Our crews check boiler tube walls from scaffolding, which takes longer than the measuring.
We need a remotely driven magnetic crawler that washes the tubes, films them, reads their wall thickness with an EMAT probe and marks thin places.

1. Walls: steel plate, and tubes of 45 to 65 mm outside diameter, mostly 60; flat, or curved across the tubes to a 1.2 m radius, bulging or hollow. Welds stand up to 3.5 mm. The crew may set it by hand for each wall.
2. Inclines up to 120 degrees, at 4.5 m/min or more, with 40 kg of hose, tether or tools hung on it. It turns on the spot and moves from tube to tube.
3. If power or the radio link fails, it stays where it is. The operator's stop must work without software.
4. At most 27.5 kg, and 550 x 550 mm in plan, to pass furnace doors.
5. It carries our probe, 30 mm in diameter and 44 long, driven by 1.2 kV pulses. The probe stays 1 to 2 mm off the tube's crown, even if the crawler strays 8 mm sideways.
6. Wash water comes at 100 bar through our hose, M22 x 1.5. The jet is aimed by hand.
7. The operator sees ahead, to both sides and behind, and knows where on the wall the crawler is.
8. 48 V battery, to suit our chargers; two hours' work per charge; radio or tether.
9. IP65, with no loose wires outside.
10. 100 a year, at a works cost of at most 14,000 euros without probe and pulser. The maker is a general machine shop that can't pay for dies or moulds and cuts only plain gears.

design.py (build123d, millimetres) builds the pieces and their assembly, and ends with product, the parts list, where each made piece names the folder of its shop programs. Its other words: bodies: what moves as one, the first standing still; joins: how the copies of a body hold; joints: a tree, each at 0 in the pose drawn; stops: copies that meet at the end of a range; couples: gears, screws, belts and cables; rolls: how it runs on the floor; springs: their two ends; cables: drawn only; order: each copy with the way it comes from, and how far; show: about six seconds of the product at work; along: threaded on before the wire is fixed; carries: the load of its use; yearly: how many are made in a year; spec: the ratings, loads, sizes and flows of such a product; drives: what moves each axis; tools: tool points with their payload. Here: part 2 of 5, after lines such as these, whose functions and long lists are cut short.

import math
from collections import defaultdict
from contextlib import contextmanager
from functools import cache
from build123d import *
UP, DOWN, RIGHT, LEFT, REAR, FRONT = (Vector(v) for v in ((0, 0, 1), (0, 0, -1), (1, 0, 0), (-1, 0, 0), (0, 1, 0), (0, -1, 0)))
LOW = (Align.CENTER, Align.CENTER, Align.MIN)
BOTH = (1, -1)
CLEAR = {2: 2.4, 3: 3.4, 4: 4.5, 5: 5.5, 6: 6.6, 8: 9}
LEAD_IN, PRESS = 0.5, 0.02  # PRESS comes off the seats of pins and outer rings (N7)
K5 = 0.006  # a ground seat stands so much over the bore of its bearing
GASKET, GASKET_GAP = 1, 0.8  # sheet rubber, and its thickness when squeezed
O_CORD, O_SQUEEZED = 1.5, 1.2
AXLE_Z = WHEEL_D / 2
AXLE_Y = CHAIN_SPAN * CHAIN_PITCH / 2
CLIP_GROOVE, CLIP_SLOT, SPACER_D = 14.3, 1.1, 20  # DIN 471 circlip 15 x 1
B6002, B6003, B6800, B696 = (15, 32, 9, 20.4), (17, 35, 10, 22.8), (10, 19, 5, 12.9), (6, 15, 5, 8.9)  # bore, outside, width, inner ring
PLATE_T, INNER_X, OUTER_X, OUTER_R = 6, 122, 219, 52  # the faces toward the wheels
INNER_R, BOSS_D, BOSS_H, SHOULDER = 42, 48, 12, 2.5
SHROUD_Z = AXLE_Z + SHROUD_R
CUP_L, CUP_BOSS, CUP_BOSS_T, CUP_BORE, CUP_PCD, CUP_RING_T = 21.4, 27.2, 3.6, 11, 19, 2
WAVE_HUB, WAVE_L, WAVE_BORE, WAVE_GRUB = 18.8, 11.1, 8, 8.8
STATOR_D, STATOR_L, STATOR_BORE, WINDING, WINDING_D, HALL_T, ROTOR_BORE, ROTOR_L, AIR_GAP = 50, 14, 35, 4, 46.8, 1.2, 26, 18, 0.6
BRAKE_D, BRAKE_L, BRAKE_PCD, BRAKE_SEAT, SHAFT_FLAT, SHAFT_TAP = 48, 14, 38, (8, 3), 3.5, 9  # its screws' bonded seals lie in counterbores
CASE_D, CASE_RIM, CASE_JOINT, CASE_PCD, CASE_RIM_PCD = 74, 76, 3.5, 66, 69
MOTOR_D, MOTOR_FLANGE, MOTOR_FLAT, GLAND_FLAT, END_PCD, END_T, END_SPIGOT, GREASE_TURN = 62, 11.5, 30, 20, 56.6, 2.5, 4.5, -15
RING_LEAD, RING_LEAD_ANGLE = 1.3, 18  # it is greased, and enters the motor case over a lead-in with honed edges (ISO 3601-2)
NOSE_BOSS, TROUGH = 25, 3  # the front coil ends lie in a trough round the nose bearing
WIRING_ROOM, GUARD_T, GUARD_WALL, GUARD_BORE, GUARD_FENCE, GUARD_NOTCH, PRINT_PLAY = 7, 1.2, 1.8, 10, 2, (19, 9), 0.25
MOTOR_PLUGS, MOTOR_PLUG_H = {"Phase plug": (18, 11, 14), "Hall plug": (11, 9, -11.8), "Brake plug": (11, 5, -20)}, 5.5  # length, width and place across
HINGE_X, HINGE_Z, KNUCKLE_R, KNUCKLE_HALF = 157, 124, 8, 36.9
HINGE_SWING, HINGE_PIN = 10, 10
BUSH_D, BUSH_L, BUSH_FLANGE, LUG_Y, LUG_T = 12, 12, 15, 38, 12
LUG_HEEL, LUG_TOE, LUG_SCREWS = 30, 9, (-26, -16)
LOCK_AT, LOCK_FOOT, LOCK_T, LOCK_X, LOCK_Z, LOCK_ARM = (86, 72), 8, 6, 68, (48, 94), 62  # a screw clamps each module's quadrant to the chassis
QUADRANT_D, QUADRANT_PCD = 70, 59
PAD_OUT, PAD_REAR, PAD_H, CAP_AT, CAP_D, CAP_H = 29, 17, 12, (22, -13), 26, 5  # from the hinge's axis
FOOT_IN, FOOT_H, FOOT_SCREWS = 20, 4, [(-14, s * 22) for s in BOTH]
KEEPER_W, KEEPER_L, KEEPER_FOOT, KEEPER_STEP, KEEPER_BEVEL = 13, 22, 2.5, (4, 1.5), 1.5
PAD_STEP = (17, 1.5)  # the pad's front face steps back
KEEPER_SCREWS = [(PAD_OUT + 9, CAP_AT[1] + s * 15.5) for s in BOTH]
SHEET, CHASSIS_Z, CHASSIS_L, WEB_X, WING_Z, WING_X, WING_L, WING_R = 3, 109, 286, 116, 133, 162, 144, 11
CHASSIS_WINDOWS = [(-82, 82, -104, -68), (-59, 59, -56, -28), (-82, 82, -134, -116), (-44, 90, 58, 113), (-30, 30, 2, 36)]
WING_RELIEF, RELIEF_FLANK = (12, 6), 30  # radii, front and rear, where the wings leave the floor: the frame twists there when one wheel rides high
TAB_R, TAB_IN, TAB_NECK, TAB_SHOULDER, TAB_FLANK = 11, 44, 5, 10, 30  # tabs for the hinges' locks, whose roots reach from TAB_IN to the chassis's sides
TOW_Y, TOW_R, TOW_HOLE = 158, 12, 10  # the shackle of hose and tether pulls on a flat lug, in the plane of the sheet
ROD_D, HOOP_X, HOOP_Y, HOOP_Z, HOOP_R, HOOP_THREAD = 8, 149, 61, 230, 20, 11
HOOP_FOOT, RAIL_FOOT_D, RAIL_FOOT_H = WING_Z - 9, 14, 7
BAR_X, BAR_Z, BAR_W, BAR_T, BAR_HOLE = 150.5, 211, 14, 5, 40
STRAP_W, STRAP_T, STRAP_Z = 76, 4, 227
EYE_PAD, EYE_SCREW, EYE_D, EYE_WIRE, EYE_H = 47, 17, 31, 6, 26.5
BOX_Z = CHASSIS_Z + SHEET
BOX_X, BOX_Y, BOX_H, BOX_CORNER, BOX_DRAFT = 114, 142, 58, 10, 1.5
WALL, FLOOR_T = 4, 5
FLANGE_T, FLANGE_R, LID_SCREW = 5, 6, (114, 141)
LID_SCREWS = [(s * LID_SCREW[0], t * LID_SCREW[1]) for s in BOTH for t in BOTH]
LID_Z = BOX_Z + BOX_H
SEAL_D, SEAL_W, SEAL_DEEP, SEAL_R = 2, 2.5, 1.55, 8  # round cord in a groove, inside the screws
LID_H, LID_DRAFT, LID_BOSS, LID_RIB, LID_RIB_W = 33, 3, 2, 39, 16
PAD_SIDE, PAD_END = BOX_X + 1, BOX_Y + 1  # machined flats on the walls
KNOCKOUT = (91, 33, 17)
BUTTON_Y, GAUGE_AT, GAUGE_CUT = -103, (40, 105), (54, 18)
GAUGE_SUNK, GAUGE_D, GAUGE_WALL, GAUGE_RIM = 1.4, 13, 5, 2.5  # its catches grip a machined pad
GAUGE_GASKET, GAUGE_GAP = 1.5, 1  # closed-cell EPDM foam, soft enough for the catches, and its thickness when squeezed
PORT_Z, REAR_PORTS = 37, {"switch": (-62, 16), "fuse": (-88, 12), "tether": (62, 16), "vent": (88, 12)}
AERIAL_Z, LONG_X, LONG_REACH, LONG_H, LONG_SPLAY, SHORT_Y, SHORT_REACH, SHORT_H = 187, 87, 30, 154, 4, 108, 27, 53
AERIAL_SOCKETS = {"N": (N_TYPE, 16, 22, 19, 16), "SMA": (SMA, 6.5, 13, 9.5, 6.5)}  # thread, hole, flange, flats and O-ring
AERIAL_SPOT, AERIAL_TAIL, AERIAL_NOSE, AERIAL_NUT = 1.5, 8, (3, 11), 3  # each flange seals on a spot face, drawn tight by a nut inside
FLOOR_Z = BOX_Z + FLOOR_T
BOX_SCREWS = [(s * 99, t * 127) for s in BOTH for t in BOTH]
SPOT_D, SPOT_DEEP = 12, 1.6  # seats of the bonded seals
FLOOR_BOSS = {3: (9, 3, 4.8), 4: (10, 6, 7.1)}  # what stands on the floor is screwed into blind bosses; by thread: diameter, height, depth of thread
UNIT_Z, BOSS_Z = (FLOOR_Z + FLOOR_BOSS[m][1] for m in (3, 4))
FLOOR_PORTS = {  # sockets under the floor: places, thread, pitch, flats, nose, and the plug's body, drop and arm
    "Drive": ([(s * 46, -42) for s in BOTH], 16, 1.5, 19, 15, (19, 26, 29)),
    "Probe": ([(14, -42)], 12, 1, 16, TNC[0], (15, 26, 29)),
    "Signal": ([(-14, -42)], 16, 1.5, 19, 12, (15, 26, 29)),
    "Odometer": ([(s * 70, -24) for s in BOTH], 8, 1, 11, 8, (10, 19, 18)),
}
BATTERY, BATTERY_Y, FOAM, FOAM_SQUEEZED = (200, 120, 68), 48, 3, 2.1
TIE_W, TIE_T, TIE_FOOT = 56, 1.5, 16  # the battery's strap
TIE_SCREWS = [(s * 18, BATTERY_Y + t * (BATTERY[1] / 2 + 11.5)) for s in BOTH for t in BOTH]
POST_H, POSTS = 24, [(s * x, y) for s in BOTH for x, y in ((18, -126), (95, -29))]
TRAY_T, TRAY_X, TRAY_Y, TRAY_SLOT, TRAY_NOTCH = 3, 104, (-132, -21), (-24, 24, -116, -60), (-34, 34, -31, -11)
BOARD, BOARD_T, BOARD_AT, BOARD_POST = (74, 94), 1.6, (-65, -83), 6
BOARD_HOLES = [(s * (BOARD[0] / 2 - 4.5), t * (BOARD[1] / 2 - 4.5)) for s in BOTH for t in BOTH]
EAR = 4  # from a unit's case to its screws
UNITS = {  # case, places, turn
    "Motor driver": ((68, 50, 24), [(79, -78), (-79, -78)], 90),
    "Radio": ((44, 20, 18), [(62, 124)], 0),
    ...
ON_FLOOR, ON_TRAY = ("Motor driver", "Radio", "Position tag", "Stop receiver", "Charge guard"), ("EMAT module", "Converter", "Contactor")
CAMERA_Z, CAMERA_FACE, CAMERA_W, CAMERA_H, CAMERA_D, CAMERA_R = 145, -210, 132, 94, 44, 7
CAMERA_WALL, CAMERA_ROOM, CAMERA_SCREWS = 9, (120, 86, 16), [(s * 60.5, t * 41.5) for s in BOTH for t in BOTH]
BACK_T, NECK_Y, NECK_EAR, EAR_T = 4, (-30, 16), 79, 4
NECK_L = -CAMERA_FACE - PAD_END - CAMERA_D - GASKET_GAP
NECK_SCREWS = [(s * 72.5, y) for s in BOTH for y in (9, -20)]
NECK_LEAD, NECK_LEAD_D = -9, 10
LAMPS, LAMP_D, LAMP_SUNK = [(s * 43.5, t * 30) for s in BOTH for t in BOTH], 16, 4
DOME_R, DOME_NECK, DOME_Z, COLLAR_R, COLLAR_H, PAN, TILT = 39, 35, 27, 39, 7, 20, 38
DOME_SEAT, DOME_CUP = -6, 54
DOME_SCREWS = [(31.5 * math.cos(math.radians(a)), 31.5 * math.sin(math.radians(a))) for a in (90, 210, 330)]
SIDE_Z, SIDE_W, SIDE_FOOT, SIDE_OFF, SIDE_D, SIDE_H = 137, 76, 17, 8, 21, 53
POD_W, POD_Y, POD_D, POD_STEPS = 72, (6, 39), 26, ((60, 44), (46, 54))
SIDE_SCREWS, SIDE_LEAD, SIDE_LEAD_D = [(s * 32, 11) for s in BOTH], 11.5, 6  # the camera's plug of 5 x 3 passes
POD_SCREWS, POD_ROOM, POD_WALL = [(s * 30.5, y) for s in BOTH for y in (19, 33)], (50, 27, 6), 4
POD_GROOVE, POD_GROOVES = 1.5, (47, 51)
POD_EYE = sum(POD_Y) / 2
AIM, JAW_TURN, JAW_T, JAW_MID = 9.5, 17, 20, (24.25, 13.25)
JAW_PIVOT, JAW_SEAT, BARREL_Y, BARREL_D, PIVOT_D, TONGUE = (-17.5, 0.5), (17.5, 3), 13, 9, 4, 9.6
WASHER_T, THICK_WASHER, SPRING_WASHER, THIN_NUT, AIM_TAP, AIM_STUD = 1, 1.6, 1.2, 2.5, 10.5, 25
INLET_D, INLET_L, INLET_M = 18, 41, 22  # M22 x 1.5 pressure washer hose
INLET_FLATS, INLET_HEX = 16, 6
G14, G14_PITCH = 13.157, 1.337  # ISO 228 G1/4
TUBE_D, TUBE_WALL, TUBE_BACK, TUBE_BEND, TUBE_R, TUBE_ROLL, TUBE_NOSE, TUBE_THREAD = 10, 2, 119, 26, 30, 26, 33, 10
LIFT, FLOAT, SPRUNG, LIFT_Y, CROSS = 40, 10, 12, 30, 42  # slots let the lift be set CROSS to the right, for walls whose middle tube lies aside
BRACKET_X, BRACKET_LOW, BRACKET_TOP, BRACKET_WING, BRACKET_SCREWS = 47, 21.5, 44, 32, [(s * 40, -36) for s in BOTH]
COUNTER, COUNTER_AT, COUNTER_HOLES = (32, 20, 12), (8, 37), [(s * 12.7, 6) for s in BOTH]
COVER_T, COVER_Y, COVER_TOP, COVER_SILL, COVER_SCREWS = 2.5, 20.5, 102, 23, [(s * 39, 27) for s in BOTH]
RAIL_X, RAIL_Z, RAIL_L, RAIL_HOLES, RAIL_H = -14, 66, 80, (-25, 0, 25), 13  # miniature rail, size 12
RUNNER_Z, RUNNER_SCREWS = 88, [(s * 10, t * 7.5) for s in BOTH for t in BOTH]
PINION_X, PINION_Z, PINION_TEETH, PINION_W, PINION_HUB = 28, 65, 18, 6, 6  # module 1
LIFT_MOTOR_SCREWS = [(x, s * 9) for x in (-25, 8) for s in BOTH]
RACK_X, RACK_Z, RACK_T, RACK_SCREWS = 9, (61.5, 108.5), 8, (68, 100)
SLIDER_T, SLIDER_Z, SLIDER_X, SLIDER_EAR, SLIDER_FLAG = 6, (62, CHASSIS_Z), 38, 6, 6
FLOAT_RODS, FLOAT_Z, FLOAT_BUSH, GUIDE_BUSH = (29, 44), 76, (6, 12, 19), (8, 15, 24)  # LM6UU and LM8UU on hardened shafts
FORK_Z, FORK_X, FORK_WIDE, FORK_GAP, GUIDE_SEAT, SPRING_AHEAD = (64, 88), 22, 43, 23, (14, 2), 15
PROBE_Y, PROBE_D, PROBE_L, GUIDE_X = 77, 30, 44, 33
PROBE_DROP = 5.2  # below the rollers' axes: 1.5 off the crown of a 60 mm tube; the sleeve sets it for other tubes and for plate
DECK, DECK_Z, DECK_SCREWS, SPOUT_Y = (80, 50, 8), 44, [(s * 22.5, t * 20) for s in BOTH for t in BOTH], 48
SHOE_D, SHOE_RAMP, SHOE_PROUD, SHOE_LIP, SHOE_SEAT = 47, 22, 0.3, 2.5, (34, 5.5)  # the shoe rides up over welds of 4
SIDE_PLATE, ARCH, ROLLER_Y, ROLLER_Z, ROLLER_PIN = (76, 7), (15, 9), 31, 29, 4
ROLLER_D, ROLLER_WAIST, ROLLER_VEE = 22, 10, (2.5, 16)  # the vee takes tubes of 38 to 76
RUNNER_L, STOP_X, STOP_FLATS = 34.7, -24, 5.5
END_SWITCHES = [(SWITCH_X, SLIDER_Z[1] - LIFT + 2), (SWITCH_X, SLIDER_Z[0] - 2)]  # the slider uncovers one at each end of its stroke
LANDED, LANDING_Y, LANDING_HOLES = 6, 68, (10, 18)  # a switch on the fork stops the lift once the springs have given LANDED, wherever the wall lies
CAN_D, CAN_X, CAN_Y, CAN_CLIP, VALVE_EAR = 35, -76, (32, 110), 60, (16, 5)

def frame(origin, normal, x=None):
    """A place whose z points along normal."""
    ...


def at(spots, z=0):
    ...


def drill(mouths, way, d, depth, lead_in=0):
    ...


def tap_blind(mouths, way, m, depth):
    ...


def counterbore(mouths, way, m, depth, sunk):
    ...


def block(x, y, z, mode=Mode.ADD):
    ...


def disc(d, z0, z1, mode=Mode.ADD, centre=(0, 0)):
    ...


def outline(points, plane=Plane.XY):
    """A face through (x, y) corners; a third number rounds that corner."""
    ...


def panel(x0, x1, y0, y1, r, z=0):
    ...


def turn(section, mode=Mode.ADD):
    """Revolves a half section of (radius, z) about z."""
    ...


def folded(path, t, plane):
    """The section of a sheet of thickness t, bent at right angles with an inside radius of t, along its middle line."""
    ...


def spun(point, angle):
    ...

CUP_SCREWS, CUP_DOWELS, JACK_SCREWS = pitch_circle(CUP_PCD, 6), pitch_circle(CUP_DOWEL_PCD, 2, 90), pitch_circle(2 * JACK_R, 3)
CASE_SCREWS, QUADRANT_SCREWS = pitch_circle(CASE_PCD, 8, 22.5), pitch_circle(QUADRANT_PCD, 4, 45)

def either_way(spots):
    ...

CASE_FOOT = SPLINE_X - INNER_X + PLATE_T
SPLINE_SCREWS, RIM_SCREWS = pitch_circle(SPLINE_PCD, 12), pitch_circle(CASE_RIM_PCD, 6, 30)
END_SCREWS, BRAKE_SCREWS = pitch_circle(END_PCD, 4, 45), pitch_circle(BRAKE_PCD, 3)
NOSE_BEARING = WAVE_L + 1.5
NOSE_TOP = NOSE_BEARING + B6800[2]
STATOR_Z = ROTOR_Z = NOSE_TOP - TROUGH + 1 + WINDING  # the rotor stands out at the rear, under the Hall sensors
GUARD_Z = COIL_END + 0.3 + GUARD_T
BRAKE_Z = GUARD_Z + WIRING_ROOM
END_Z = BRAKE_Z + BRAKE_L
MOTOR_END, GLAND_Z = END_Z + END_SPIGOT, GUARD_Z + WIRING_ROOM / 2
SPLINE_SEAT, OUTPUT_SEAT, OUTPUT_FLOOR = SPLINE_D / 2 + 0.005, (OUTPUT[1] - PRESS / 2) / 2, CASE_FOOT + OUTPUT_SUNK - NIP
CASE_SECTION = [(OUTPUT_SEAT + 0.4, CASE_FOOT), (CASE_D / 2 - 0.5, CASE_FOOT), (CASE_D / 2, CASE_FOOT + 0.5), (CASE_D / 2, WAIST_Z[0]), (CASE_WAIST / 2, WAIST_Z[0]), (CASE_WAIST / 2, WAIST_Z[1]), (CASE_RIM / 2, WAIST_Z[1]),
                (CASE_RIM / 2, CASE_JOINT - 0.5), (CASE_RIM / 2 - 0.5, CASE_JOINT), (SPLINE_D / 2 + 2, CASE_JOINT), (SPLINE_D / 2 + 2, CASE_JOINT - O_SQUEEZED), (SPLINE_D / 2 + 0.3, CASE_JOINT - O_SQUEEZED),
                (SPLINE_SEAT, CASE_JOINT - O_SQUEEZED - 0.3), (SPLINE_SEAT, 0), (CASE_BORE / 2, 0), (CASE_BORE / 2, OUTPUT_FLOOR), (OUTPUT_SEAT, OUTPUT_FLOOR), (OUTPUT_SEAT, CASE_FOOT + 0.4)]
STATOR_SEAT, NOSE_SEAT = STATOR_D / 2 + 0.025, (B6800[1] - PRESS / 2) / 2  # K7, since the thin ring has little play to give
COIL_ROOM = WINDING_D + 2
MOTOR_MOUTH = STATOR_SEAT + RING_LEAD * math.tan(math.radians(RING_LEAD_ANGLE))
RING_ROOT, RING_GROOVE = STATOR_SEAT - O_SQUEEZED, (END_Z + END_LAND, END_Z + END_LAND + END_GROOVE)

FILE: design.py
MOTOR_SECTION = [(SPLINE_SEAT + 0.3, CASE_JOINT), (CASE_RIM / 2 - 0.5, CASE_JOINT), (CASE_RIM / 2, CASE_JOINT + 0.5), (CASE_RIM / 2, CASE_JOINT + MOTOR_FLANGE - 0.5), (CASE_RIM / 2 - 0.5, CASE_JOINT + MOTOR_FLANGE),
                 (MOTOR_D / 2, CASE_JOINT + MOTOR_FLANGE), (MOTOR_D / 2, MOTOR_END), (MOTOR_MOUTH, MOTOR_END), (STATOR_SEAT, MOTOR_END - RING_LEAD),
                 (STATOR_SEAT, STATOR_Z), (COIL_ROOM / 2, STATOR_Z), (COIL_ROOM / 2, NOSE_TOP), (NOSE_SEAT + 0.4, NOSE_TOP), (NOSE_SEAT, NOSE_TOP - 0.4),
                 (NOSE_SEAT, NOSE_BEARING), (8, NOSE_BEARING), (8, NOSE_BEARING - 1), (SPLINE_SEAT, NOSE_BEARING - 1), (SPLINE_SEAT, CASE_JOINT + 0.3)]
END_SECTION = [(B696[1] / 2 + 0.4, END_Z), (STATOR_D / 2 - 0.5, END_Z), (STATOR_D / 2, END_Z + 0.5), (STATOR_D / 2, RING_GROOVE[0]), (RING_ROOT, RING_GROOVE[0]), (RING_ROOT, RING_GROOVE[1]),
               (STATOR_D / 2, RING_GROOVE[1]), (STATOR_D / 2, MOTOR_END), (MOTOR_D / 2, MOTOR_END), (MOTOR_D / 2, MOTOR_END + END_T - 0.5),
               (MOTOR_D / 2 - 0.5, MOTOR_END + END_T), (0, MOTOR_END + END_T), (0, END_Z + B696[2] + 0.6), (6, END_Z + B696[2] + 0.6), (6, END_Z + B696[2] + 0.1), (B696[1] / 2, END_Z + B696[2] + 0.1), (B696[1] / 2, END_Z + 0.4)]
SHAFT_R, NOSE_R, TAIL_R = WAVE_BORE / 2 - 0.01, (B6800[0] + K5) / 2, B696[0] / 2 - 0.01  # the tail takes its bearing with retaining compound
ROTOR_SEAT = ROTOR_BORE / 2 - 0.025
SHAFT_SECTION = [(0, 0.3), (SHAFT_R - 0.3, 0.3), (SHAFT_R, 0.6), (SHAFT_R, WAVE_L), (NOSE_R - 0.3, WAVE_L), (NOSE_R, WAVE_L + 0.3), (NOSE_R, NOSE_TOP), (6.2, NOSE_TOP), (6.2, ROTOR_Z - 1.2),
                 (ROTOR_BORE / 2 + 1, ROTOR_Z - 1.2), (ROTOR_BORE / 2 + 1, ROTOR_Z), (ROTOR_SEAT, ROTOR_Z), (ROTOR_SEAT, ROTOR_Z + ROTOR_L - 0.5), (ROTOR_SEAT - 0.5, ROTOR_Z + ROTOR_L), (SHAFT_R, ROTOR_Z + ROTOR_L),
                 (SHAFT_R, END_Z), (TAIL_R, END_Z), (TAIL_R, END_Z + B696[2] - 0.4), (TAIL_R - 0.4, END_Z + B696[2]), (0, END_Z + B696[2])]
SHAFT_FLATS = [(0, WAVE_L - 0.5), (BRAKE_Z - 1, END_Z)]  # for the wave generator's set screw and the brake's disc
GREASE_WAY = Vector(*spun((1, 0), GREASE_TURN))
GREASE_PORT = GREASE_WAY * (CASE_RIM / 2) + UP * WAVE_GRUB


@cache
def make_gear_case():
    with BuildPart() as case:
        turn(CASE_SECTION)
        tap_blind(at(CASE_SCREWS, CASE_FOOT), UP, 4, 7.1)
        tap_blind(at(SPLINE_SCREWS), DOWN, 3, 6.5)
        tap_blind(at(RIM_SCREWS, CASE_JOINT), DOWN, 3, 9.5)
    return case.part


@cache
def make_motor_case():
    """The grease port also lets a key through to the wave generator's set screw."""
    with BuildPart() as case:
        turn(MOTOR_SECTION)
        turn(steps((COIL_ROOM, NOSE_TOP - TROUGH, NOSE_TOP), bore=NOSE_BOSS), Mode.SUBTRACT)
        block((MOTOR_FLAT, MOTOR_D), (-MOTOR_D, MOTOR_D), (GLAND_Z - GLAND_FLAT / 2, GLAND_Z + GLAND_FLAT / 2), Mode.SUBTRACT)
        drill([(MOTOR_FLAT, 0, GLAND_Z)], LEFT, 12, 8)
        drill([GREASE_PORT], -GREASE_WAY, 4, 10)
        drill(at(RIM_SCREWS, CASE_JOINT), UP, CLEAR[3], MOTOR_FLANGE)
        tap_blind(at(END_SCREWS, MOTOR_END), DOWN, 3, 8.5)
    return case.part


@cache
def make_end_shield():
    with BuildPart() as shield:
        turn(END_SECTION)
        drill(at(END_SCREWS, MOTOR_END), UP, CLEAR[3], END_T)
        drill(at(BRAKE_SCREWS, MOTOR_END + END_T), DOWN, CLEAR[3], END_T + END_SPIGOT)
        drill(at(BRAKE_SCREWS, MOTOR_END + END_T), DOWN, *BRAKE_SEAT)
    return shield.part


@cache
def make_motor_shaft():
    with BuildPart() as shaft:
        turn(SHAFT_SECTION)
        for z in SHAFT_FLATS:
            block((SHAFT_FLAT, WAVE_BORE), (-WAVE_BORE, WAVE_BORE), z, Mode.SUBTRACT)
        tap_blind([(0, 0, 0.3)], UP, 4, SHAFT_TAP)
    return shaft.part


@cache
def make_cup_ring():
    with BuildPart() as ring:
        disc(CUP_BOSS, 0, CUP_RING_T)
        drill([(0, 0, 0)], UP, CUP_BORE, CUP_RING_T)
        drill(at(CUP_SCREWS), UP, CLEAR[5], CUP_RING_T)
    return ring.part


@cache
def make_lead_guard():
    """A cup that stands on the stator, with the brake for its lid. The cable comes in at +x, the coils' leads at -x."""
    rim, top, floor = STATOR_D / 2 - 0.1, BRAKE_Z - PRINT_PLAY, GUARD_Z - GUARD_T
    with BuildPart() as guard:
        turn([(GUARD_BORE / 2, floor), (rim - GUARD_T, floor), (rim - GUARD_T, STATOR_Z + STATOR_L), (rim, STATOR_Z + STATOR_L), (rim, top), (rim - GUARD_WALL, top), (rim - GUARD_WALL, GUARD_Z),
              (GUARD_BORE / 2 + GUARD_WALL, GUARD_Z), (GUARD_BORE / 2 + GUARD_WALL, top), (GUARD_BORE / 2, top)])
        for margin, z, mode in ((PRINT_PLAY + 1, GUARD_Z + GUARD_FENCE, Mode.ADD), (PRINT_PLAY, top, Mode.SUBTRACT)):
            for length, width, y in MOTOR_PLUGS.values():
                block((-length / 2 - margin, length / 2 + margin), (y - width / 2 - margin, y + width / 2 + margin), (GUARD_Z, z), mode)
        block((GUARD_NOTCH[0], STATOR_D), (-4, 4), (GUARD_Z, top), Mode.SUBTRACT)
        block((-GUARD_NOTCH[0], -STATOR_D), (-GUARD_NOTCH[1], GUARD_NOTCH[1]), (STATOR_Z, top), Mode.SUBTRACT)
    return guard.part


# Hinges: the axis runs along y through x = 0; z = 0 is the shroud's top

AXIS_H = HINGE_Z - SHROUD_Z
PIN_HALF = LUG_Y + LUG_T + 0.1
PIN_R = (HINGE_PIN - 0.05) / 2
PIN_SECTION = [(0, -PIN_HALF - 3), (5.5, -PIN_HALF - 3), (6, -PIN_HALF - 2.5), (6, -PIN_HALF), (PIN_R, -PIN_HALF), (PIN_R, PIN_HALF), (4.8, PIN_HALF), (4.8, PIN_HALF + CLIP_SLOT),
               (PIN_R, PIN_HALF + CLIP_SLOT), (PIN_R, PIN_HALF + 2.4), (PIN_R - 0.5, PIN_HALF + 2.9), (0, PIN_HALF + 2.9)]  # DIN 471 groove for 10 x 1
BUSH_SECTION = [(HINGE_PIN / 2 + 0.01, 0), (BUSH_D / 2 - 0.3, 0), (BUSH_D / 2 + 0.02, 1), (BUSH_D / 2 + 0.02, BUSH_L), (BUSH_FLANGE / 2, BUSH_L), (BUSH_FLANGE / 2, BUSH_L + 1),
                (HINGE_PIN / 2 + 0.31, BUSH_L + 1), (HINGE_PIN / 2 + 0.01, BUSH_L + 0.7)]
CAP_SECTION = [(CLEAR[5] / 2, 0), (CAP_D / 2 - 3, 0), (CAP_D / 2 - 3, CAP_H - 2), (CAP_D / 2, CAP_H - 2), (CAP_D / 2, CAP_H - 0.5), (CAP_D / 2 - 0.5, CAP_H), (CLEAR[5] / 2, CAP_H)]


@cache
def make_hinge_block():
    top = AXIS_H + KNUCKLE_R
    with BuildPart() as hinge:
        block((-KNUCKLE_R, KNUCKLE_R), (-KNUCKLE_HALF, KNUCKLE_HALF), (0, top))
        chamfer(hinge.edges().filter_by(Axis.Y).group_by(Axis.Z)[-1], 4)
        front = [(0, -KNUCKLE_HALF), (PAD_STEP[0], -KNUCKLE_HALF), (sum(PAD_STEP), PAD_STEP[1] - KNUCKLE_HALF, 4.2), (PAD_OUT, PAD_STEP[1] - KNUCKLE_HALF, 3)]
        extrude(outline([*front, (PAD_OUT, PAD_REAR, 3), (KNUCKLE_R, PAD_REAR, 5), (KNUCKLE_R, KNUCKLE_HALF), (0, KNUCKLE_HALF)]), PAD_H)
        extrude(outline([(0, -KNUCKLE_HALF), (0, KNUCKLE_HALF), (-FOOT_IN, KNUCKLE_HALF, 5), (-FOOT_IN, -KNUCKLE_HALF, 5)]), FOOT_H)
        for s in BOTH:
            drill([(0, s * KNUCKLE_HALF, AXIS_H)], FRONT * s, BUSH_D, KNUCKLE_HALF, 0.3)
        drill(at([*FOOT_SCREWS, CAP_AT]), UP, CLEAR[5], PAD_H)
    return hinge.part


@cache
def make_hinge_lug():
    """About the pin, x outward and y up. Toe and heel meet the shroud at the ends of the swing."""
    toe, heel = spun((LUG_TOE, -AXIS_H), HINGE_SWING), spun((-LUG_HEEL, -AXIS_H), -HINGE_SWING)
    top = WING_Z - HINGE_Z
    with BuildPart() as lug:
        extrude(outline([heel, (-3, -KNUCKLE_R), (3, -KNUCKLE_R), toe, (toe[0], top - 5), (toe[0] - 5, top), (heel[0], top)], Plane.XY.offset(-LUG_T / 2)), LUG_T)
        for s in BOTH:
            drill([(0, 0, s * LUG_T / 2)], DOWN * s, HINGE_PIN, LUG_T / 2, 0.3)
        tap_blind([(x, top, 0) for x in LUG_SCREWS], FRONT, 5, 8.5)
    return lug.part


@cache
def make_hinge_pin():
    with BuildPart() as pin:
        turn(PIN_SECTION)
    return pin.part


@cache
def make_hinge_bush():
    with BuildPart() as bush:
        turn(BUSH_SECTION)
    return bush.part


@cache
def make_hinge_cap():
    with BuildPart() as cap:
        turn(CAP_SECTION)
    return cap.part


@cache
def make_keeper():
    """Takes the hinge block's side thrust."""
    x, y = PAD_OUT, CAP_AT[1]
    with BuildPart() as keeper:
        extrude(panel(x, x + KEEPER_W, y - KEEPER_L / 2 - 8.5, y + KEEPER_L / 2 + 8.5, 3), KEEPER_FOOT)
        block((x, x + KEEPER_W), (y - KEEPER_L / 2, y + KEEPER_L / 2), (0, PAD_H))
        chamfer(keeper.edges().filter_by(Axis.Y).group_by(Axis.Z)[-1].sort_by(Axis.X)[-1], KEEPER_BEVEL)
        block((x, x + KEEPER_W - KEEPER_STEP[0]), (y - KEEPER_L, y + KEEPER_L), (PAD_H - KEEPER_STEP[1], PAD_H), Mode.SUBTRACT)
        drill(at(KEEPER_SCREWS), UP, CLEAR[3], KEEPER_FOOT)
    return keeper.part


TAB_Y = CHASSIS_L / 2 + 2 * SHEET  # the rear face of the chassis's tabs
LOCK_SLOT = [Vector(HINGE_X, HINGE_Z) + Vector(LOCK_AT[0] - HINGE_X, LOCK_AT[1] - HINGE_Z).rotate(Axis.Z, s * (HINGE_SWING + 0.5)) for s in (-1, 0, 1)]


@cache
def make_quadrant_right():
    """Its ring sits on the inner plate's rear boss; its slot is curved about the hinge."""
    face = INNER_X - PLATE_T
    with BuildPart() as quadrant:
        upper, lower = ((AXLE_Y + y, AXLE_Z + z) for y, z in (spun((QUADRANT_D / 2, 0), a) for a in (68, -58)))
        with BuildSketch(Plane.YZ.offset(face - LOCK_FOOT)):
            with Locations((AXLE_Y, AXLE_Z)):
                Circle(QUADRANT_D / 2)
            add(outline([upper, lower, (TAB_Y - 4, LOCK_Z[0], 6.5), (TAB_Y + LOCK_T, LOCK_Z[0]), (TAB_Y + LOCK_T, LOCK_Z[1]), (TAB_Y, LOCK_Z[1]), (TAB_Y, LOCK_ARM, 6.5)]))
        extrude(amount=LOCK_FOOT)
        block((LOCK_X, face), (TAB_Y, TAB_Y + LOCK_T), LOCK_Z)
        drill([(face, AXLE_Y, AXLE_Z)], LEFT, BOSS_D, LOCK_FOOT, LEAD_IN)
        drill([(face, AXLE_Y + y, AXLE_Z + z) for y, z in QUADRANT_SCREWS], LEFT, 5, LOCK_FOOT)
        with BuildSketch(Plane.XZ.offset(-TAB_Y)):
            SlotArc(Edge.make_three_point_arc(*LOCK_SLOT), CLEAR[6])
        extrude(amount=LOCK_T, dir=REAR, mode=Mode.SUBTRACT)
    return quadrant.part


@cache
def make_quadrant_left():
    with BuildPart() as quadrant:
        add(mirror(make_quadrant_right(), Plane.YZ, mode=Mode.PRIVATE))
    return quadrant.part


# Chassis and rail

def unit_screws(names):
    return [(x + dx, y + dy) for name in names for size, places, angle in [UNITS[name]] for x, y in places for dx, dy in (spun((s * (size[0] / 2 + EAR), 0), angle) for s in BOTH)]


CHASSIS_LINE = [(s * x, z) for s, row in ((-1, 1), (1, -1)) for x, z in [(WING_X, WING_Z - CHASSIS_Z + SHEET / 2), (WEB_X + SHEET / 2, WING_Z - CHASSIS_Z + SHEET / 2), (WEB_X + SHEET / 2, SHEET / 2)][::row]]
CHASSIS_X = WEB_X - SHEET - 1
WING_HOLES = [*[(HINGE_X + x, s * (LUG_Y + LUG_T / 2), CLEAR[5]) for x in LUG_SCREWS for s in BOTH], *[(HOOP_X, s * HOOP_Y, CLEAR[8]) for s in BOTH]]
CLIP_SCREW, VALVE_SCREWS = (CAN_X - CAN_D / 2 - 8, CAN_CLIP), [(CAN_X + s * VALVE_EAR[0], CAN_Y[1] + VALVE_EAR[1]) for s in BOTH]
LIFT_SCREWS = [(x, LIFT_Y + y) for x, y in BRACKET_SCREWS]
STUDS = [*LIFT_SCREWS, CLIP_SCREW, *VALVE_SCREWS]
CLINCH_HOLE, LOCK_HOLE = 6.4, 8.7
SOCKET_HOLE, SOCKET_HOLES = 16, FLOOR_PORTS["Odometer"][0]
TAB_HOLES = [(s * LOCK_AT[0], TAB_Y, LOCK_AT[1] - CHASSIS_Z) for s in BOTH]
TAB_LINE = [(CHASSIS_L / 2 - 8, SHEET / 2), (TAB_Y - SHEET / 2, SHEET / 2), (TAB_Y - SHEET / 2, -TAB_NECK)]  # a tab's middle line, from the chassis round its bend
EYE_SCREWS = [(s * EYE_SCREW, t * EYE_SCREW) for s in BOTH for t in BOTH]
RAIL_SPAN = 2 * HOOP_Y - ROD_D


def tow_lug():
    """Its flanks lie at 45 degrees."""
    edge, tip = CHASSIS_L / 2, TOW_Y + TOW_R * math.sqrt(2)
    half = [(tip - edge + 8, edge - 5), (tip - edge + 8, edge), (tip - edge, edge, 8)]
    with BuildSketch(mode=Mode.PRIVATE) as lug:
        add(outline([*half, (0, tip, TOW_R), *[(-x, *rest) for x, *rest in half[::-1]]]))
        with Locations((0, TOW_Y)):
            Circle(TOW_HOLE / 2, mode=Mode.SUBTRACT)
    return lug.face()


def wing_reliefs():
    """Each runs on from the end of a wing, clear of its bend, and out to the floor's edge at RELIEF_FLANK."""
    reliefs = []
    for end, r in zip((-1, 1), WING_RELIEF):
        tip = CHASSIS_X - r / math.tan(math.radians(45 - RELIEF_FLANK / 2))
        corners = [(WEB_X, WING_L / 2), (WEB_X, WING_L / 2 + (WEB_X - tip) / math.tan(math.radians(RELIEF_FLANK))), (tip, WING_L / 2, r)]
        reliefs += [outline([(s * x, end * y, *rest) for x, y, *rest in corners]) for s in BOTH]
    return reliefs


def tab_ear(side):
    """A tab beyond its bend, with y towards its hole. The inner flank lies at 45 degrees, and the outer one at TAB_FLANK, which leaves the quadrant room to swing."""
    edge, tip = LOCK_AT[0] + TAB_R, CHASSIS_Z - TAB_NECK - LOCK_AT[1] + TAB_R
    waist = TAB_SHOULDER + (CHASSIS_X - edge) * math.tan(math.radians(TAB_FLANK))
    corners = [(TAB_IN, 0), (CHASSIS_X, 0), (CHASSIS_X, TAB_SHOULDER, 6), (edge, waist, 6), (edge, tip, TAB_R), (TAB_IN + tip - TAB_SHOULDER, tip, TAB_R), (TAB_IN, TAB_SHOULDER, 6)]
    return outline([(side * x, *rest) for x, *rest in corners])


@cache
def make_chassis():
    with BuildPart() as chassis:
        extrude(folded(CHASSIS_LINE, SHEET, Plane.XZ), WING_L / 2, both=True)
        extrude(panel(-CHASSIS_X, CHASSIS_X, -CHASSIS_L / 2, CHASSIS_L / 2, 6), SHEET)
        fillet([e for e in chassis.edges().filter_by(Axis.Z) if abs(e.center().X) > WING_X - 0.1], WING_R)
        extrude([panel(*w, 8) for w in CHASSIS_WINDOWS], SHEET, mode=Mode.SUBTRACT)
        extrude(wing_reliefs(), SHEET, dir=UP, mode=Mode.SUBTRACT)
        for x, y, d in WING_HOLES:
            drill([(s * x, y, WING_Z - CHASSIS_Z) for s in BOTH], UP, d, SHEET)
        drill(at(BOX_SCREWS), UP, CLINCH_HOLE, SHEET)
        drill(at(STUDS), UP, 4, SHEET)
        drill(at(SOCKET_HOLES), UP, SOCKET_HOLE, SHEET)
        extrude(tow_lug(), SHEET, dir=UP)
        for s in BOTH:
            extrude(folded(TAB_LINE, SHEET, Plane.YZ.offset(s * TAB_IN)), CHASSIS_X - TAB_IN, dir=RIGHT * s)
            extrude(frame((0, TAB_Y, -TAB_NECK), REAR) * tab_ear(s), SHEET, dir=FRONT)
        drill(TAB_HOLES, FRONT, LOCK_HOLE, SHEET)
    return chassis.part


@cache
def make_hoop():
    with BuildPart() as hoop:
        with BuildLine(Plane.XZ):
            FilletPolyline((-HOOP_X, 0), (-HOOP_X, HOOP_Z - HOOP_FOOT), (HOOP_X, HOOP_Z - HOOP_FOOT), (HOOP_X, 0), radius=HOOP_R)
        with BuildSketch():
            with Locations((-HOOP_X, 0)):
                Circle(ROD_D / 2)
        sweep()
    return hoop.part


RAIL_FOOT_SECTION = [(ROD_D / 2 + 0.05, 0), (RAIL_FOOT_D / 2, 0), (RAIL_FOOT_D / 2, RAIL_FOOT_H - 1.5), (RAIL_FOOT_D / 2 - 1.5, RAIL_FOOT_H), (ROD_D / 2 + 0.05, RAIL_FOOT_H)]


@cache
def make_rail_foot():
    """Welded on at its top, well clear of the thread, so that the full rod takes the bending."""
    with BuildPart() as foot:
        turn(RAIL_FOOT_SECTION)
    return foot.part


@cache
def make_rail_bar():
    with BuildPart() as bar:
        Box(RAIL_SPAN, BAR_W, BAR_T, align=LOW)
        drill(at(either_way([(BAR_HOLE, 0)])), UP, CLEAR[5], BAR_T)
    return bar.part


@cache
def make_eye_strap():
    """Tapped, so that nothing hangs below the hoops: the lid lifts 23 and slides out to the rear."""
    with BuildPart() as strap:
        Box(STRAP_W, RAIL_SPAN, STRAP_T, align=LOW)
        drill(at(EYE_SCREWS), UP, 5, STRAP_T)
    return strap.part


# Box and lid

def shell(inset, z, r=3):
    """The walls' outline, with its bevelled corners."""
    x, y, c = BOX_X - inset, BOX_Y - inset, BOX_CORNER - 0.6 * inset
    return outline([(s * a, t * b, r) for s, t, row in ((1, 1, 1), (-1, 1, -1), (-1, -1, 1), (1, -1, -1)) for a, b in [(x, y - c), (x - c, y)][::row]], Plane.XY.offset(z))


def flange(z, inset=0):
    x, y = (v + FLANGE_R - inset for v in LID_SCREW)
    return panel(-x, x, -y, y, FLANGE_R - inset, z)


def lean(height, draft):
    return height * math.tan(math.radians(draft))


WALL_PADS = [(FRONT, PAD_END, NECK_EAR), (REAR, PAD_END, 101), (RIGHT, PAD_SIDE, SIDE_W / 2), (LEFT, PAD_SIDE, SIDE_W / 2)]
PAD_LOW = 3
SIDE_PLACES = [Location(Plane(way * reach + UP * SIDE_Z, x_dir=UP.cross(way), z_dir=way)) for way, reach, _ in WALL_PADS[1:]]
CAMERA_PLACE = frame((0, CAMERA_FACE, CAMERA_Z), FRONT)
FLOOR_TAPS = {3: unit_screws(ON_FLOOR), 4: POSTS + TIE_SCREWS}


@cache
def box_room(stock):
    with BuildPart(mode=Mode.PRIVATE) as room:
        loft([shell(WALL + lean(BOX_H - FLANGE_T - FLOOR_T, BOX_DRAFT), FLOOR_T), shell(WALL - lean(FLANGE_T + stock, BOX_DRAFT), BOX_H + stock)], ruled=True)
        fillet(room.edges().group_by(Axis.Z)[0], 2.5)
        for m, spots in FLOOR_TAPS.items():
            d, height, _ = FLOOR_BOSS[m]
            with Locations(*at(spots, FLOOR_T)):
                Cone(d / 2 + lean(height, 5), d / 2 - lean(0.6 * stock, 5), height + 0.6 * stock, align=LOW, mode=Mode.SUBTRACT)
    return room.part

def box_casting(stock=0.0):
    """With stock on the floor's underside and bosses, the flange and the four flats."""
    rim = BOX_H - FLANGE_T
    with BuildPart() as box:
        loft([shell(lean(rim + stock, BOX_DRAFT), -stock), shell(0, rim)], ruled=True)
        loft([flange(rim, -0.9 * stock), flange(BOX_H + stock, -stock)], ruled=True)
        for x, y in LID_SCREWS:
            with Locations((x, y, rim - 8)):
                Cone(FLANGE_R - 0.7, FLANGE_R - 0.3, 8, align=LOW)
            with Locations((x - math.copysign(3, x), y - math.copysign(3, y), rim - 8)):
                Cone(FLANGE_R - 1.2, FLANGE_R - 0.8, 8, align=LOW)
        for way, reach, half in WALL_PADS:
            flat = Plane(way * (reach - 4), x_dir=UP.cross(way), z_dir=way)
            ends = [Plane(flat.origin + UP * z, x_dir=flat.x_dir) for z in (PAD_LOW, rim)]
            loft([outline([(-w, 0), (w, 0), (w, -4 - extra), (-w, -4 - extra)], end) for end, w, extra in zip(ends, (half, half + 1), (0.7 * stock, 1.3 * stock))], ruled=True)
        for s in BOTH:
            with Locations(frame((s * KNOCKOUT[0], lean(rim - KNOCKOUT[1], BOX_DRAFT) - BOX_Y, KNOCKOUT[1]), FRONT.rotate(Axis.X, BOX_DRAFT))):
                Cone(KNOCKOUT[2] / 2 + 0.6, KNOCKOUT[2] / 2 - 0.6, 0.6)
        add(box_room(stock), mode=Mode.SUBTRACT)
    return box.part


@cache
def make_box():
    with BuildPart() as box:
        add(box_casting())
        drill(at(LID_SCREWS, BOX_H), DOWN, 5, FLANGE_T + 8)
        extrude(shell(-SEAL_W / 2, BOX_H, SEAL_R + SEAL_W / 2) - shell(SEAL_W / 2, BOX_H, SEAL_R - SEAL_W / 2), SEAL_DEEP, dir=DOWN, mode=Mode.SUBTRACT)
        drill(at(BOX_SCREWS), UP, CLEAR[5], FLOOR_T)
        drill(at(BOX_SCREWS, FLOOR_T - SPOT_DEEP), UP, SPOT_D, SPOT_DEEP + 3)
        for m, spots in FLOOR_TAPS.items():
            tap_blind(at(spots, FLOOR_T + FLOOR_BOSS[m][1]), DOWN, m, FLOOR_BOSS[m][2])
        for spots, m, *_ in FLOOR_PORTS.values():
            drill(at(spots), UP, m, FLOOR_T)
        drill([(x, -PAD_END, CAMERA_Z - BOX_Z + y) for x, y in NECK_SCREWS], REAR, 4, 2 * WALL)
        drill([(0, -PAD_END, CAMERA_Z - BOX_Z + NECK_LEAD)], REAR, NECK_LEAD_D, 2 * WALL)
        for place, (way, _, _) in zip(SIDE_PLACES, WALL_PADS[1:]):
            wall = Pos(0, 0, -BOX_Z) * place
            drill([(wall * Pos(*p)).position for p in SIDE_SCREWS], -way, 4, 2 * WALL)
            drill([(wall * Pos(0, SIDE_LEAD)).position], -way, SIDE_LEAD_D, 2 * WALL)
        for x, m in REAR_PORTS.values():
            drill([(x, PAD_END, PORT_Z)], FRONT, m, 2 * WALL)
    return box.part


def lid_wall(way, along, z):
    """A place on the lid's sloping wall: z points out, x to the right as seen from outside."""
    normal = (way + UP * lean(1, LID_DRAFT)).normalized()
    reach = (BOX_X if way.X else BOX_Y) + 0.5 - lean(z - FLANGE_T, LID_DRAFT)
    return Location(Plane(way * reach + (REAR if way.X else RIGHT) * along + UP * z, x_dir=UP.cross(way), z_dir=normal))


LONG_PORTS = [lid_wall(REAR, s * LONG_X, AERIAL_Z - LID_Z) for s in BOTH]
SHORT_PORTS = [lid_wall(way, SHORT_Y, AERIAL_Z - LID_Z) for way in (RIGHT, LEFT)]
AERIAL_PORTS = [(kind, port) for kind, ports in zip(AERIAL_SOCKETS, (LONG_PORTS, SHORT_PORTS)) for port in ports]


def normal_of(place):
    return Plane(place).z_dir


def gauge_outline(margin, z):
    (x, y), (w, h) = GAUGE_AT, GAUGE_CUT
    return panel(x - w / 2 - margin, x + w / 2 + margin, y - h / 2 - margin, y + h / 2 + margin, 2.5, z)


@cache
def lid_room(stock):
    with BuildPart(mode=Mode.PRIVATE) as room:
        loft([shell(WALL - 0.5 - lean(FLANGE_T + stock, LID_DRAFT), -stock), shell(WALL - 0.5 + lean(LID_H - WALL - FLANGE_T, LID_DRAFT), LID_H - WALL)], ruled=True)
        fillet(room.edges().group_by(Axis.Z)[-1], 2.5)
        loft([gauge_outline(5 - 0.3 * stock, LID_H - GAUGE_WALL - 0.6 * stock), gauge_outline(5.5, LID_H - WALL)], ruled=True, mode=Mode.SUBTRACT)
    return room.part


def lid_casting(stock=0.0):
    with BuildPart() as lid:
        loft([shell(-0.5, FLANGE_T), shell(lean(LID_H - FLANGE_T, LID_DRAFT) - 0.5, LID_H)], ruled=True)
        fillet(lid.edges().group_by(Axis.Z)[-1], 2.5)
        loft([flange(-stock, -stock), flange(FLANGE_T, -0.9 * stock)], ruled=True)
        for x, y in LID_SCREWS:  # screw seats, each webbed to the wall
            for inward, r, height in ((0, FLANGE_R - 0.6, LID_BOSS + stock), (2.5, FLANGE_R - 1.8, LID_BOSS)):
                with Locations((x - math.copysign(inward, x), y - math.copysign(inward, y), FLANGE_T)):
                    Cone(r, r - lean(height, LID_DRAFT), height, align=LOW)
        for way in (FRONT, REAR):  # round-topped ribs on the end walls
            for s in BOTH:
                rib = Plane(lid_wall(way, s * LID_RIB, FLANGE_T)).offset(-1)
                extrude(outline([(-LID_RIB_W / 2 - 0.4, -1), (LID_RIB_W / 2 + 0.4, -1), (LID_RIB_W / 2, 24, 7.8), (-LID_RIB_W / 2, 24, 7.8)], rib), 2, dir=rib.z_dir)
        add(lid_room(stock), mode=Mode.SUBTRACT)
    return lid.part


@cache
def make_lid():
    with BuildPart() as lid:
        add(lid_casting())
        drill(at(LID_SCREWS), UP, CLEAR[5], FLANGE_T + LID_BOSS)
        drill([(0, BUTTON_Y, LID_H)], DOWN, 16, WALL)
        extrude(gauge_outline(0, LID_H), GAUGE_WALL, dir=DOWN, mode=Mode.SUBTRACT)
        extrude(gauge_outline(GAUGE_RIM, LID_H), GAUGE_SUNK + GAUGE_GAP, dir=DOWN, mode=Mode.SUBTRACT)
        for kind, port in AERIAL_PORTS:
            _, hole, seat, _, _ = AERIAL_SOCKETS[kind]
            drill([port.position], -normal_of(port), hole, WALL + 0.2)
            drill([(port * Pos(0, 0, -AERIAL_SPOT)).position], normal_of(port), seat + 1, AERIAL_SPOT + 0.5)
    return lid.part


@cache
def make_gauge_gasket():
    with BuildPart() as gasket:
        extrude(gauge_outline(GAUGE_RIM - 0.2, 0) - gauge_outline(0.1, 0), GAUGE_GASKET, dir=UP)
    return gasket.part


@cache
def make_tray():
    with BuildPart() as tray:
        extrude(panel(-TRAY_X, TRAY_X, *TRAY_Y, 6), TRAY_T)
        extrude([panel(*TRAY_SLOT, 8), panel(*TRAY_NOTCH, 4)], TRAY_T, mode=Mode.SUBTRACT)
        drill(at(POSTS), UP, CLEAR[4], TRAY_T)
        drill(at(TRAY_TAPS), UP, 3, TRAY_T)
    return tray.part


BOARD_SCREWS = [(BOARD_AT[0] + x, BOARD_AT[1] + y) for x, y in BOARD_HOLES]
TRAY_TAPS = unit_screws(ON_TRAY) + BOARD_SCREWS
TIE_Y, TIE_H = BATTERY[1] / 2 + 2 + TIE_T / 2, FLOOR_Z + FOAM_SQUEEZED + BATTERY[2] - BOSS_Z
TIE_LINE = [(s * y, z) for s, row in ((-1, 1), (1, -1)) for y, z in [(TIE_Y + TIE_FOOT, TIE_T / 2), (TIE_Y, TIE_T / 2), (TIE_Y, TIE_H + TIE_T / 2)][::row]]


@cache
def make_battery_strap():
    with BuildPart() as strap:
        extrude(folded(TIE_LINE, TIE_T, Plane.YZ), TIE_W / 2, both=True)
        drill([(x, y - BATTERY_Y, 0) for x, y in TIE_SCREWS], UP, CLEAR[4], TIE_T)
    return strap.part


@cache
def make_battery_pad():
    with BuildPart() as pad:
        extrude(panel(-BATTERY[0] / 2 + 5, BATTERY[0] / 2 - 5, -BATTERY[1] / 2 + 5, BATTERY[1] / 2 - 5, 5), FOAM)
    return pad.part


@cache
def make_controller_board():
    with BuildPart() as board:
        Box(*BOARD, BOARD_T, align=LOW)
        drill(at(BOARD_HOLES), UP, 3.2, BOARD_T)
    return board.part


# Camera housings

def centred(w, h, r, z=0, y=0):
    return panel(-w / 2, w / 2, y - h / 2, y + h / 2, r, z)


@cache
def make_camera_block():
    with BuildPart() as case:
        extrude(centred(CAMERA_W, CAMERA_H, CAMERA_R, -CAMERA_D), CAMERA_D)
        fillet(case.edges().group_by(Axis.Z)[-1], 5)
        disc(2 * COLLAR_R, 0, COLLAR_H)
        extrude(centred(*CAMERA_ROOM, -CAMERA_D), CAMERA_D - CAMERA_WALL, mode=Mode.SUBTRACT)
        drill([(0, 0, COLLAR_H)], DOWN, DOME_CUP + 1, COLLAR_H + CAMERA_WALL)
        drill([(0, 0, COLLAR_H)], DOWN, 2 * DOME_NECK + 0.2, COLLAR_H - DOME_SEAT, 1)
        drill(at(LAMPS), DOWN, LAMP_D, CAMERA_WALL, LEAD_IN)
        drill(at(DOME_SCREWS, -CAMERA_WALL), UP, CLEAR[3], CAMERA_WALL + DOME_SEAT)
        tap_blind(at(CAMERA_SCREWS, -CAMERA_D), UP, 4, 9)
    return case.part


@cache
def make_camera_gasket():
    with BuildPart() as gasket:
        extrude(centred(CAMERA_W - 0.6, CAMERA_H - 0.6, CAMERA_R), GASKET)
        extrude(centred(*CAMERA_ROOM), GASKET, mode=Mode.SUBTRACT)
        drill(at(CAMERA_SCREWS), UP, CLEAR[4], GASKET)
    return gasket.part


@cache
def make_camera_back():
    """Stands on the box's front flat at z = 0."""
    with BuildPart() as back:
        extrude(centred(CAMERA_W, CAMERA_H, CAMERA_R, NECK_L - BACK_T), BACK_T)
        block((-CAMERA_W / 2, CAMERA_W / 2), NECK_Y, (0, NECK_L))
        extrude(panel(-NECK_EAR, NECK_EAR, *NECK_Y, 5), EAR_T)
        extrude(panel(-CAMERA_W / 2 + 8, CAMERA_W / 2 - 8, NECK_Y[0] + 4, NECK_Y[1] - 4, 9, EAR_T), NECK_L, mode=Mode.SUBTRACT)
        drill([(0, NECK_LEAD, 0)], UP, NECK_LEAD_D, EAR_T)
        drill([(0, NECK_LEAD, 0)], UP, 16, O_SQUEEZED)
        drill(at(NECK_SCREWS), UP, CLEAR[4], EAR_T)
        drill(at(CAMERA_SCREWS, NECK_L), DOWN, CLEAR[4], BACK_T)
    return back.part


@cache
def make_side_bracket():
    """Reaches round the flanges of box and lid."""
    with BuildPart() as bracket:
        section = [(0, 0), (SIDE_D - 5, 0), (SIDE_D - 5, POD_Y[0]), (SIDE_D, POD_Y[0]), (SIDE_D, SIDE_H), (SIDE_OFF, SIDE_H), (SIDE_OFF, SIDE_FOOT), (0, SIDE_FOOT)]
        extrude(outline([(y, z) for z, y in section], Plane.YZ), SIDE_W / 2, both=True)
        counterbore(at(SIDE_SCREWS, SIDE_D), DOWN, 4, SIDE_D, SIDE_D - 11)
        drill([(0, SIDE_LEAD, 0)], UP, SIDE_LEAD_D, SIDE_D)
        drill([(0, SIDE_LEAD - 1, 0)], UP, 11, O_SQUEEZED)
        tap_blind(at(POD_SCREWS, SIDE_D), DOWN, 3, 8)
    return bracket.part


def pod_outline(inset=0):
    return centred(POD_W - 2 * inset, POD_Y[1] - POD_Y[0] - 2 * inset, 4, y=POD_EYE)


@cache
def make_side_housing():
    with BuildPart() as pod:
        extrude(pod_outline(), POD_D)
        for w, top in POD_STEPS:  # the stepped head sheds the camera's heat
            block((-w / 2, w / 2), (POD_EYE, top), (0, POD_D))
        for y in POD_GROOVES:
            for s in BOTH:
                block((s * (POD_STEPS[1][0] / 2 - POD_GROOVE), s * POD_STEPS[1][0]), (y - POD_GROOVE / 2, y + POD_GROOVE / 2), (0, POD_D), Mode.SUBTRACT)
        extrude(centred(*POD_ROOM, y=POD_EYE), POD_D - POD_WALL, mode=Mode.SUBTRACT)
        drill([(0, POD_EYE, 0)], UP, 14, POD_D)
        counterbore(at(POD_SCREWS, POD_D), DOWN, 3, POD_D, 3.3)
    return pod.part


@cache
def make_side_gasket():
    with BuildPart() as gasket:
        extrude(pod_outline(0.3), GASKET)
        extrude(centred(*POD_ROOM, y=POD_EYE), GASKET, mode=Mode.SUBTRACT)
        drill(at(POD_SCREWS), UP, CLEAR[3], GASKET)
    return gasket.part


# Lance and clamp

def in_jaw(x, z):
    """From the aim screw's seat on the bar into the jaws' own axes."""
    return spun((x - JAW_MID[0], z - JAW_MID[1]), JAW_TURN)


JAW_FACE = BARREL_Y + 6.5
AIM_MOUTH, AIM_WAY = Vector(*in_jaw(WASHER_T, 0)), Vector(*spun((1, 0), JAW_TURN))
EAR_R = 5.5
JAW_MOUTH, JAW_SLOT = 7, (14, 8.5)  # the barrel's seat is open to the top, and a slot lets the lever rock


def jaw_holes(s):
    drill([(0, s * BARREL_Y, -JAW_T / 2)], UP, BARREL_D, JAW_T)
    drill([(*JAW_SEAT, -JAW_T / 2)], UP, INLET_D, JAW_T)
    drill([(*JAW_PIVOT, -JAW_T / 2)], UP, PIVOT_D + (0.1 if s > 0 else -PRESS), JAW_T)
    drill([(0, s * (JAW_FACE + 2), 0)], FRONT * s, 6.5, JAW_FACE + 2)


@cache
def make_fixed_jaw():
    (px, py), (sx, sy) = JAW_PIVOT, JAW_SEAT
    with BuildPart() as jaw:
        extrude(outline([(*in_jaw(WASHER_T, -7), 2), (-7, -JAW_FACE - 1, 8), (7, -JAW_FACE - 1, 12), (26, -13, 10), (sx + 13, sy - 4, 1.5), (sx, sy - 3), (7, -1.5, 3), (-3, -4.5, 5), (px + EAR_R + 2, py - 4, 4),
                         (px + EAR_R - 1, py + EAR_R + 1, 4), (*in_jaw(WASHER_T, 24.5), 4)], Plane.XY.offset(-JAW_T / 2)), JAW_T)
        extrude(Plane.XZ.offset(EAR_R + 1 - py) * panel(px - 20, px + 13, -TONGUE / 2 - 0.2, TONGUE / 2 + 0.2, 4.5), 20, dir=REAR, mode=Mode.SUBTRACT)
        jaw_holes(-1)
        tap_blind([AIM_MOUTH], AIM_WAY, 5, AIM_TAP)
    return jaw.part


def moving_jaw_profile():
    (px, py), (sx, sy) = JAW_PIVOT, JAW_SEAT
    with BuildPart() as jaw:
        extrude(outline([(px - 4, py + EAR_R + 3), (px + EAR_R + 5, py + EAR_R + 3, 3.2), (-4, 1.5, 5), (4, 1.5, 5), (sx - 8, sy + 4), (sx, sy + 4), (sx + 11.5, sy + 4, 1), (sx + 10, sy + 12, 7), (sx - 2, JAW_FACE, 14), (px, JAW_FACE, 6)],
                        Plane.XY.offset(-JAW_T / 2)), JAW_T)
        extrude(outline([(px - 4, py - 4.5, 3.9), (px + 4.5, py - 4.5, 3.9), (px + 4.5, py + EAR_R + 3, 3.4), (px + 8.2, py + EAR_R + 3), (px + 8.2, py + EAR_R + 6), (px, py + EAR_R + 6), (px - 4, py + EAR_R + 3)], Plane.XY.offset(-TONGUE / 2)), TONGUE)
        jaw_holes(1)
    return jaw.part


@cache
def make_moving_jaw():
    floor = BARREL_Y + BARREL_FLAT
    with BuildPart() as jaw:
        add(moving_jaw_profile())
        block((-JAW_MOUTH / 2, JAW_MOUTH / 2), (floor, JAW_FACE), (-JAW_T, JAW_T), Mode.SUBTRACT)
        with BuildSketch(Plane.XZ.offset(-floor)):
            SlotOverall(*JAW_SLOT)
        extrude(amount=JAW_FACE - floor, dir=REAR, mode=Mode.SUBTRACT)
    return jaw.part


BARREL_SECTION = [(0, -JAW_T / 2), (BARREL_D / 2 - 0.42, -JAW_T / 2), (BARREL_D / 2 - 0.02, 0.4 - JAW_T / 2), (BARREL_D / 2 - 0.02, JAW_T / 2 - 0.4), (BARREL_D / 2 - 0.42, JAW_T / 2), (0, JAW_T / 2)]
BARREL_FLAT = 2.5


@cache
def make_barrel_nut():
    with BuildPart() as barrel:
        turn(BARREL_SECTION)
        drill([(0, BARREL_D / 2, 0)], FRONT, 5, BARREL_D)
    return barrel.part


@cache
def make_barrel_washer():
    with BuildPart() as barrel:
        turn(BARREL_SECTION)
        block((-BARREL_D, BARREL_D), (BARREL_FLAT, BARREL_D), (-4.5, 4.5), Mode.SUBTRACT)
        drill([(0, BARREL_D / 2, 0)], FRONT, CLEAR[5], BARREL_D)
    return barrel.part


INLET_NECK = INLET_HEX + JAW_T + 2
INLET_SECTION = [(TUBE_D / 2, 0), (INLET_D / 2 - 1, 0), (INLET_D / 2, 1), (INLET_D / 2, INLET_NECK), (INLET_M / 2 - 1.2, INLET_NECK), (INLET_M / 2, INLET_NECK + 1.2), (INLET_M / 2, INLET_L - 1.2), (INLET_M / 2 - 1.2, INLET_L),
                 (7.5, INLET_L), (7, INLET_L - 0.5), (7, INLET_L - 10), (4.5, INLET_L - 10), (4.5, TUBE_THREAD + 2), (TUBE_D / 2, TUBE_THREAD + 2)]
NIPPLE_SECTION = [(TUBE_D / 2 + 0.05, 0), (G14 / 2, 0), (G14 / 2, TUBE_THREAD - 0.8), (G14 / 2 - 0.8, TUBE_THREAD), (TUBE_D / 2 + 0.05, TUBE_THREAD)]


@cache
def make_inlet():
    with BuildPart() as inlet:
        turn(INLET_SECTION)
        for k in range(6):
            with Locations(Rot(0, 0, 60 * k)):
                block((INLET_FLATS / 2, INLET_D), (-INLET_D / 2, INLET_D / 2), (0, INLET_HEX), Mode.SUBTRACT)
    return inlet.part


@cache
def make_nipple():
    """Brazed on the tube's nose, for the coupler's G1/4 port."""
    with BuildPart() as nipple:
        turn(NIPPLE_SECTION)
    return nipple.part


TUBE_TIP = Vector(0, 0, TUBE_BACK) + UP.rotate(Axis.Y, TUBE_BEND) * TUBE_NOSE


@cache
def make_lance_tube():
    with BuildPart() as tube:
        with BuildLine(Plane.XZ):
            FilletPolyline((0, 0), (0, TUBE_BACK), (TUBE_TIP.X, TUBE_TIP.Z), radius=TUBE_R)
        with BuildSketch():
            Circle(TUBE_D / 2)
            Circle(TUBE_D / 2 - TUBE_WALL, mode=Mode.SUBTRACT)
        sweep()
    return tube.part



BRACKET_LINE = [(-BRACKET_TOP, CHASSIS_Z - SHEET / 2), (-SHEET / 2, CHASSIS_Z - SHEET / 2), (-SHEET / 2, BRACKET_LOW)]
SWITCH_HOLE, LEAD_NOTCH = 4.75, 4
RAIL_SCREWS = [(RAIL_X, RAIL_Z + z) for z in RAIL_HOLES]
LIFT_STOP = STOP_X, RUNNER_Z - LIFT - (RUNNER_L + STOP_FLATS) / 2  # the runner lands on a post
COUNTER_SCREWS = [(COUNTER_AT[0] + x, COUNTER_AT[1] + z) for x, z in COUNTER_HOLES]
BRACKET_TAPS = {3: [*RAIL_SCREWS, LIFT_STOP, *COUNTER_SCREWS, *COVER_SCREWS], 2: [(x + s * SWITCH_HOLE, z) for x, z in END_SWITCHES for s in BOTH]}
MOTOR_HOLES = [(PINION_X + x, PINION_Z + z) for x, z in LIFT_MOTOR_SCREWS]
SLIDER_Y = RAIL_H, RAIL_H + SLIDER_T
EAR_X = SLIDER_X - SLIDER_EAR
RACK_PITCH_X = PINION_X - PINION_TEETH / 2
RACK_HOLE_X = (RACK_X + RACK_PITCH_X - 1.25) / 2
SLIDER_SCREWS = [(RAIL_X + x, RUNNER_Z + z) for x, z in RUNNER_SCREWS], [(RACK_HOLE_X, z) for z in RACK_SCREWS]
RACK_GAPS = [PINION_Z + k * math.pi for k in range(-1, 15)]
DECK_Y = DECK[1] / 2
CARRIAGE_W = DECK_SCREWS[0][0] - SIDE_PLATE[1] / 2
PROBE_Z = ROLLER_Z - PROBE_DROP
ON_PLATE = ROLLER_Z - ROLLER_D / 2 + LANDED  # the lift's stroke on a flat wall
FLOAT_SEAT = FORK_X - FLOAT_BUSH[2] / 2
SLEEVE_Z = PROBE_Z - SHOE_PROUD + SHOE_LIP
DECK_TOP, SPRING_Y = DECK_Z + DECK[2], PROBE_Y - SPRING_AHEAD
LANDING_AT = Vector(-FORK_WIDE, LANDING_Y, DECK_TOP + LANDED)


def upright(spots, y=0):
    return [Vector(x, y, z) for x, z in spots]


def lead_notch():
    """A tee, by which the end switches' leads are laid in from the bracket's edge."""
    (x, high), (_, low) = END_SWITCHES
    with BuildSketch(mode=Mode.PRIVATE) as notch:
        with Locations((x, (high + low) / 2)):
            SlotCenterToCenter(high - low, LEAD_NOTCH, rotation=90)
            Rectangle(BRACKET_X + x + 1, LEAD_NOTCH, align=(Align.MAX, Align.CENTER))
    return notch.face()


@cache
def make_lift_bracket():
    with BuildPart() as bracket:
        extrude(folded(BRACKET_LINE, SHEET, Plane.YZ), BRACKET_X, both=True)
        block((-BRACKET_X - CROSS, 0), (-BRACKET_TOP, BRACKET_WING - BRACKET_TOP), (CHASSIS_Z - SHEET, CHASSIS_Z))
        with BuildSketch(Plane.XY.offset(CHASSIS_Z)):
            with Locations(*[(x - CROSS / 2, y) for x, y in BRACKET_SCREWS]):
                SlotCenterToCenter(CROSS, CLEAR[4])
        extrude(amount=-SHEET, mode=Mode.SUBTRACT)
        extrude(Plane.XZ * lead_notch(), SHEET, dir=FRONT, mode=Mode.SUBTRACT)
        drill(upright([(PINION_X, PINION_Z)]), FRONT, 11, SHEET)
        drill(upright(MOTOR_HOLES), FRONT, CLEAR[3], SHEET)
        for m, spots in BRACKET_TAPS.items():
            drill(upright(spots), FRONT, m, SHEET)
    return bracket.part
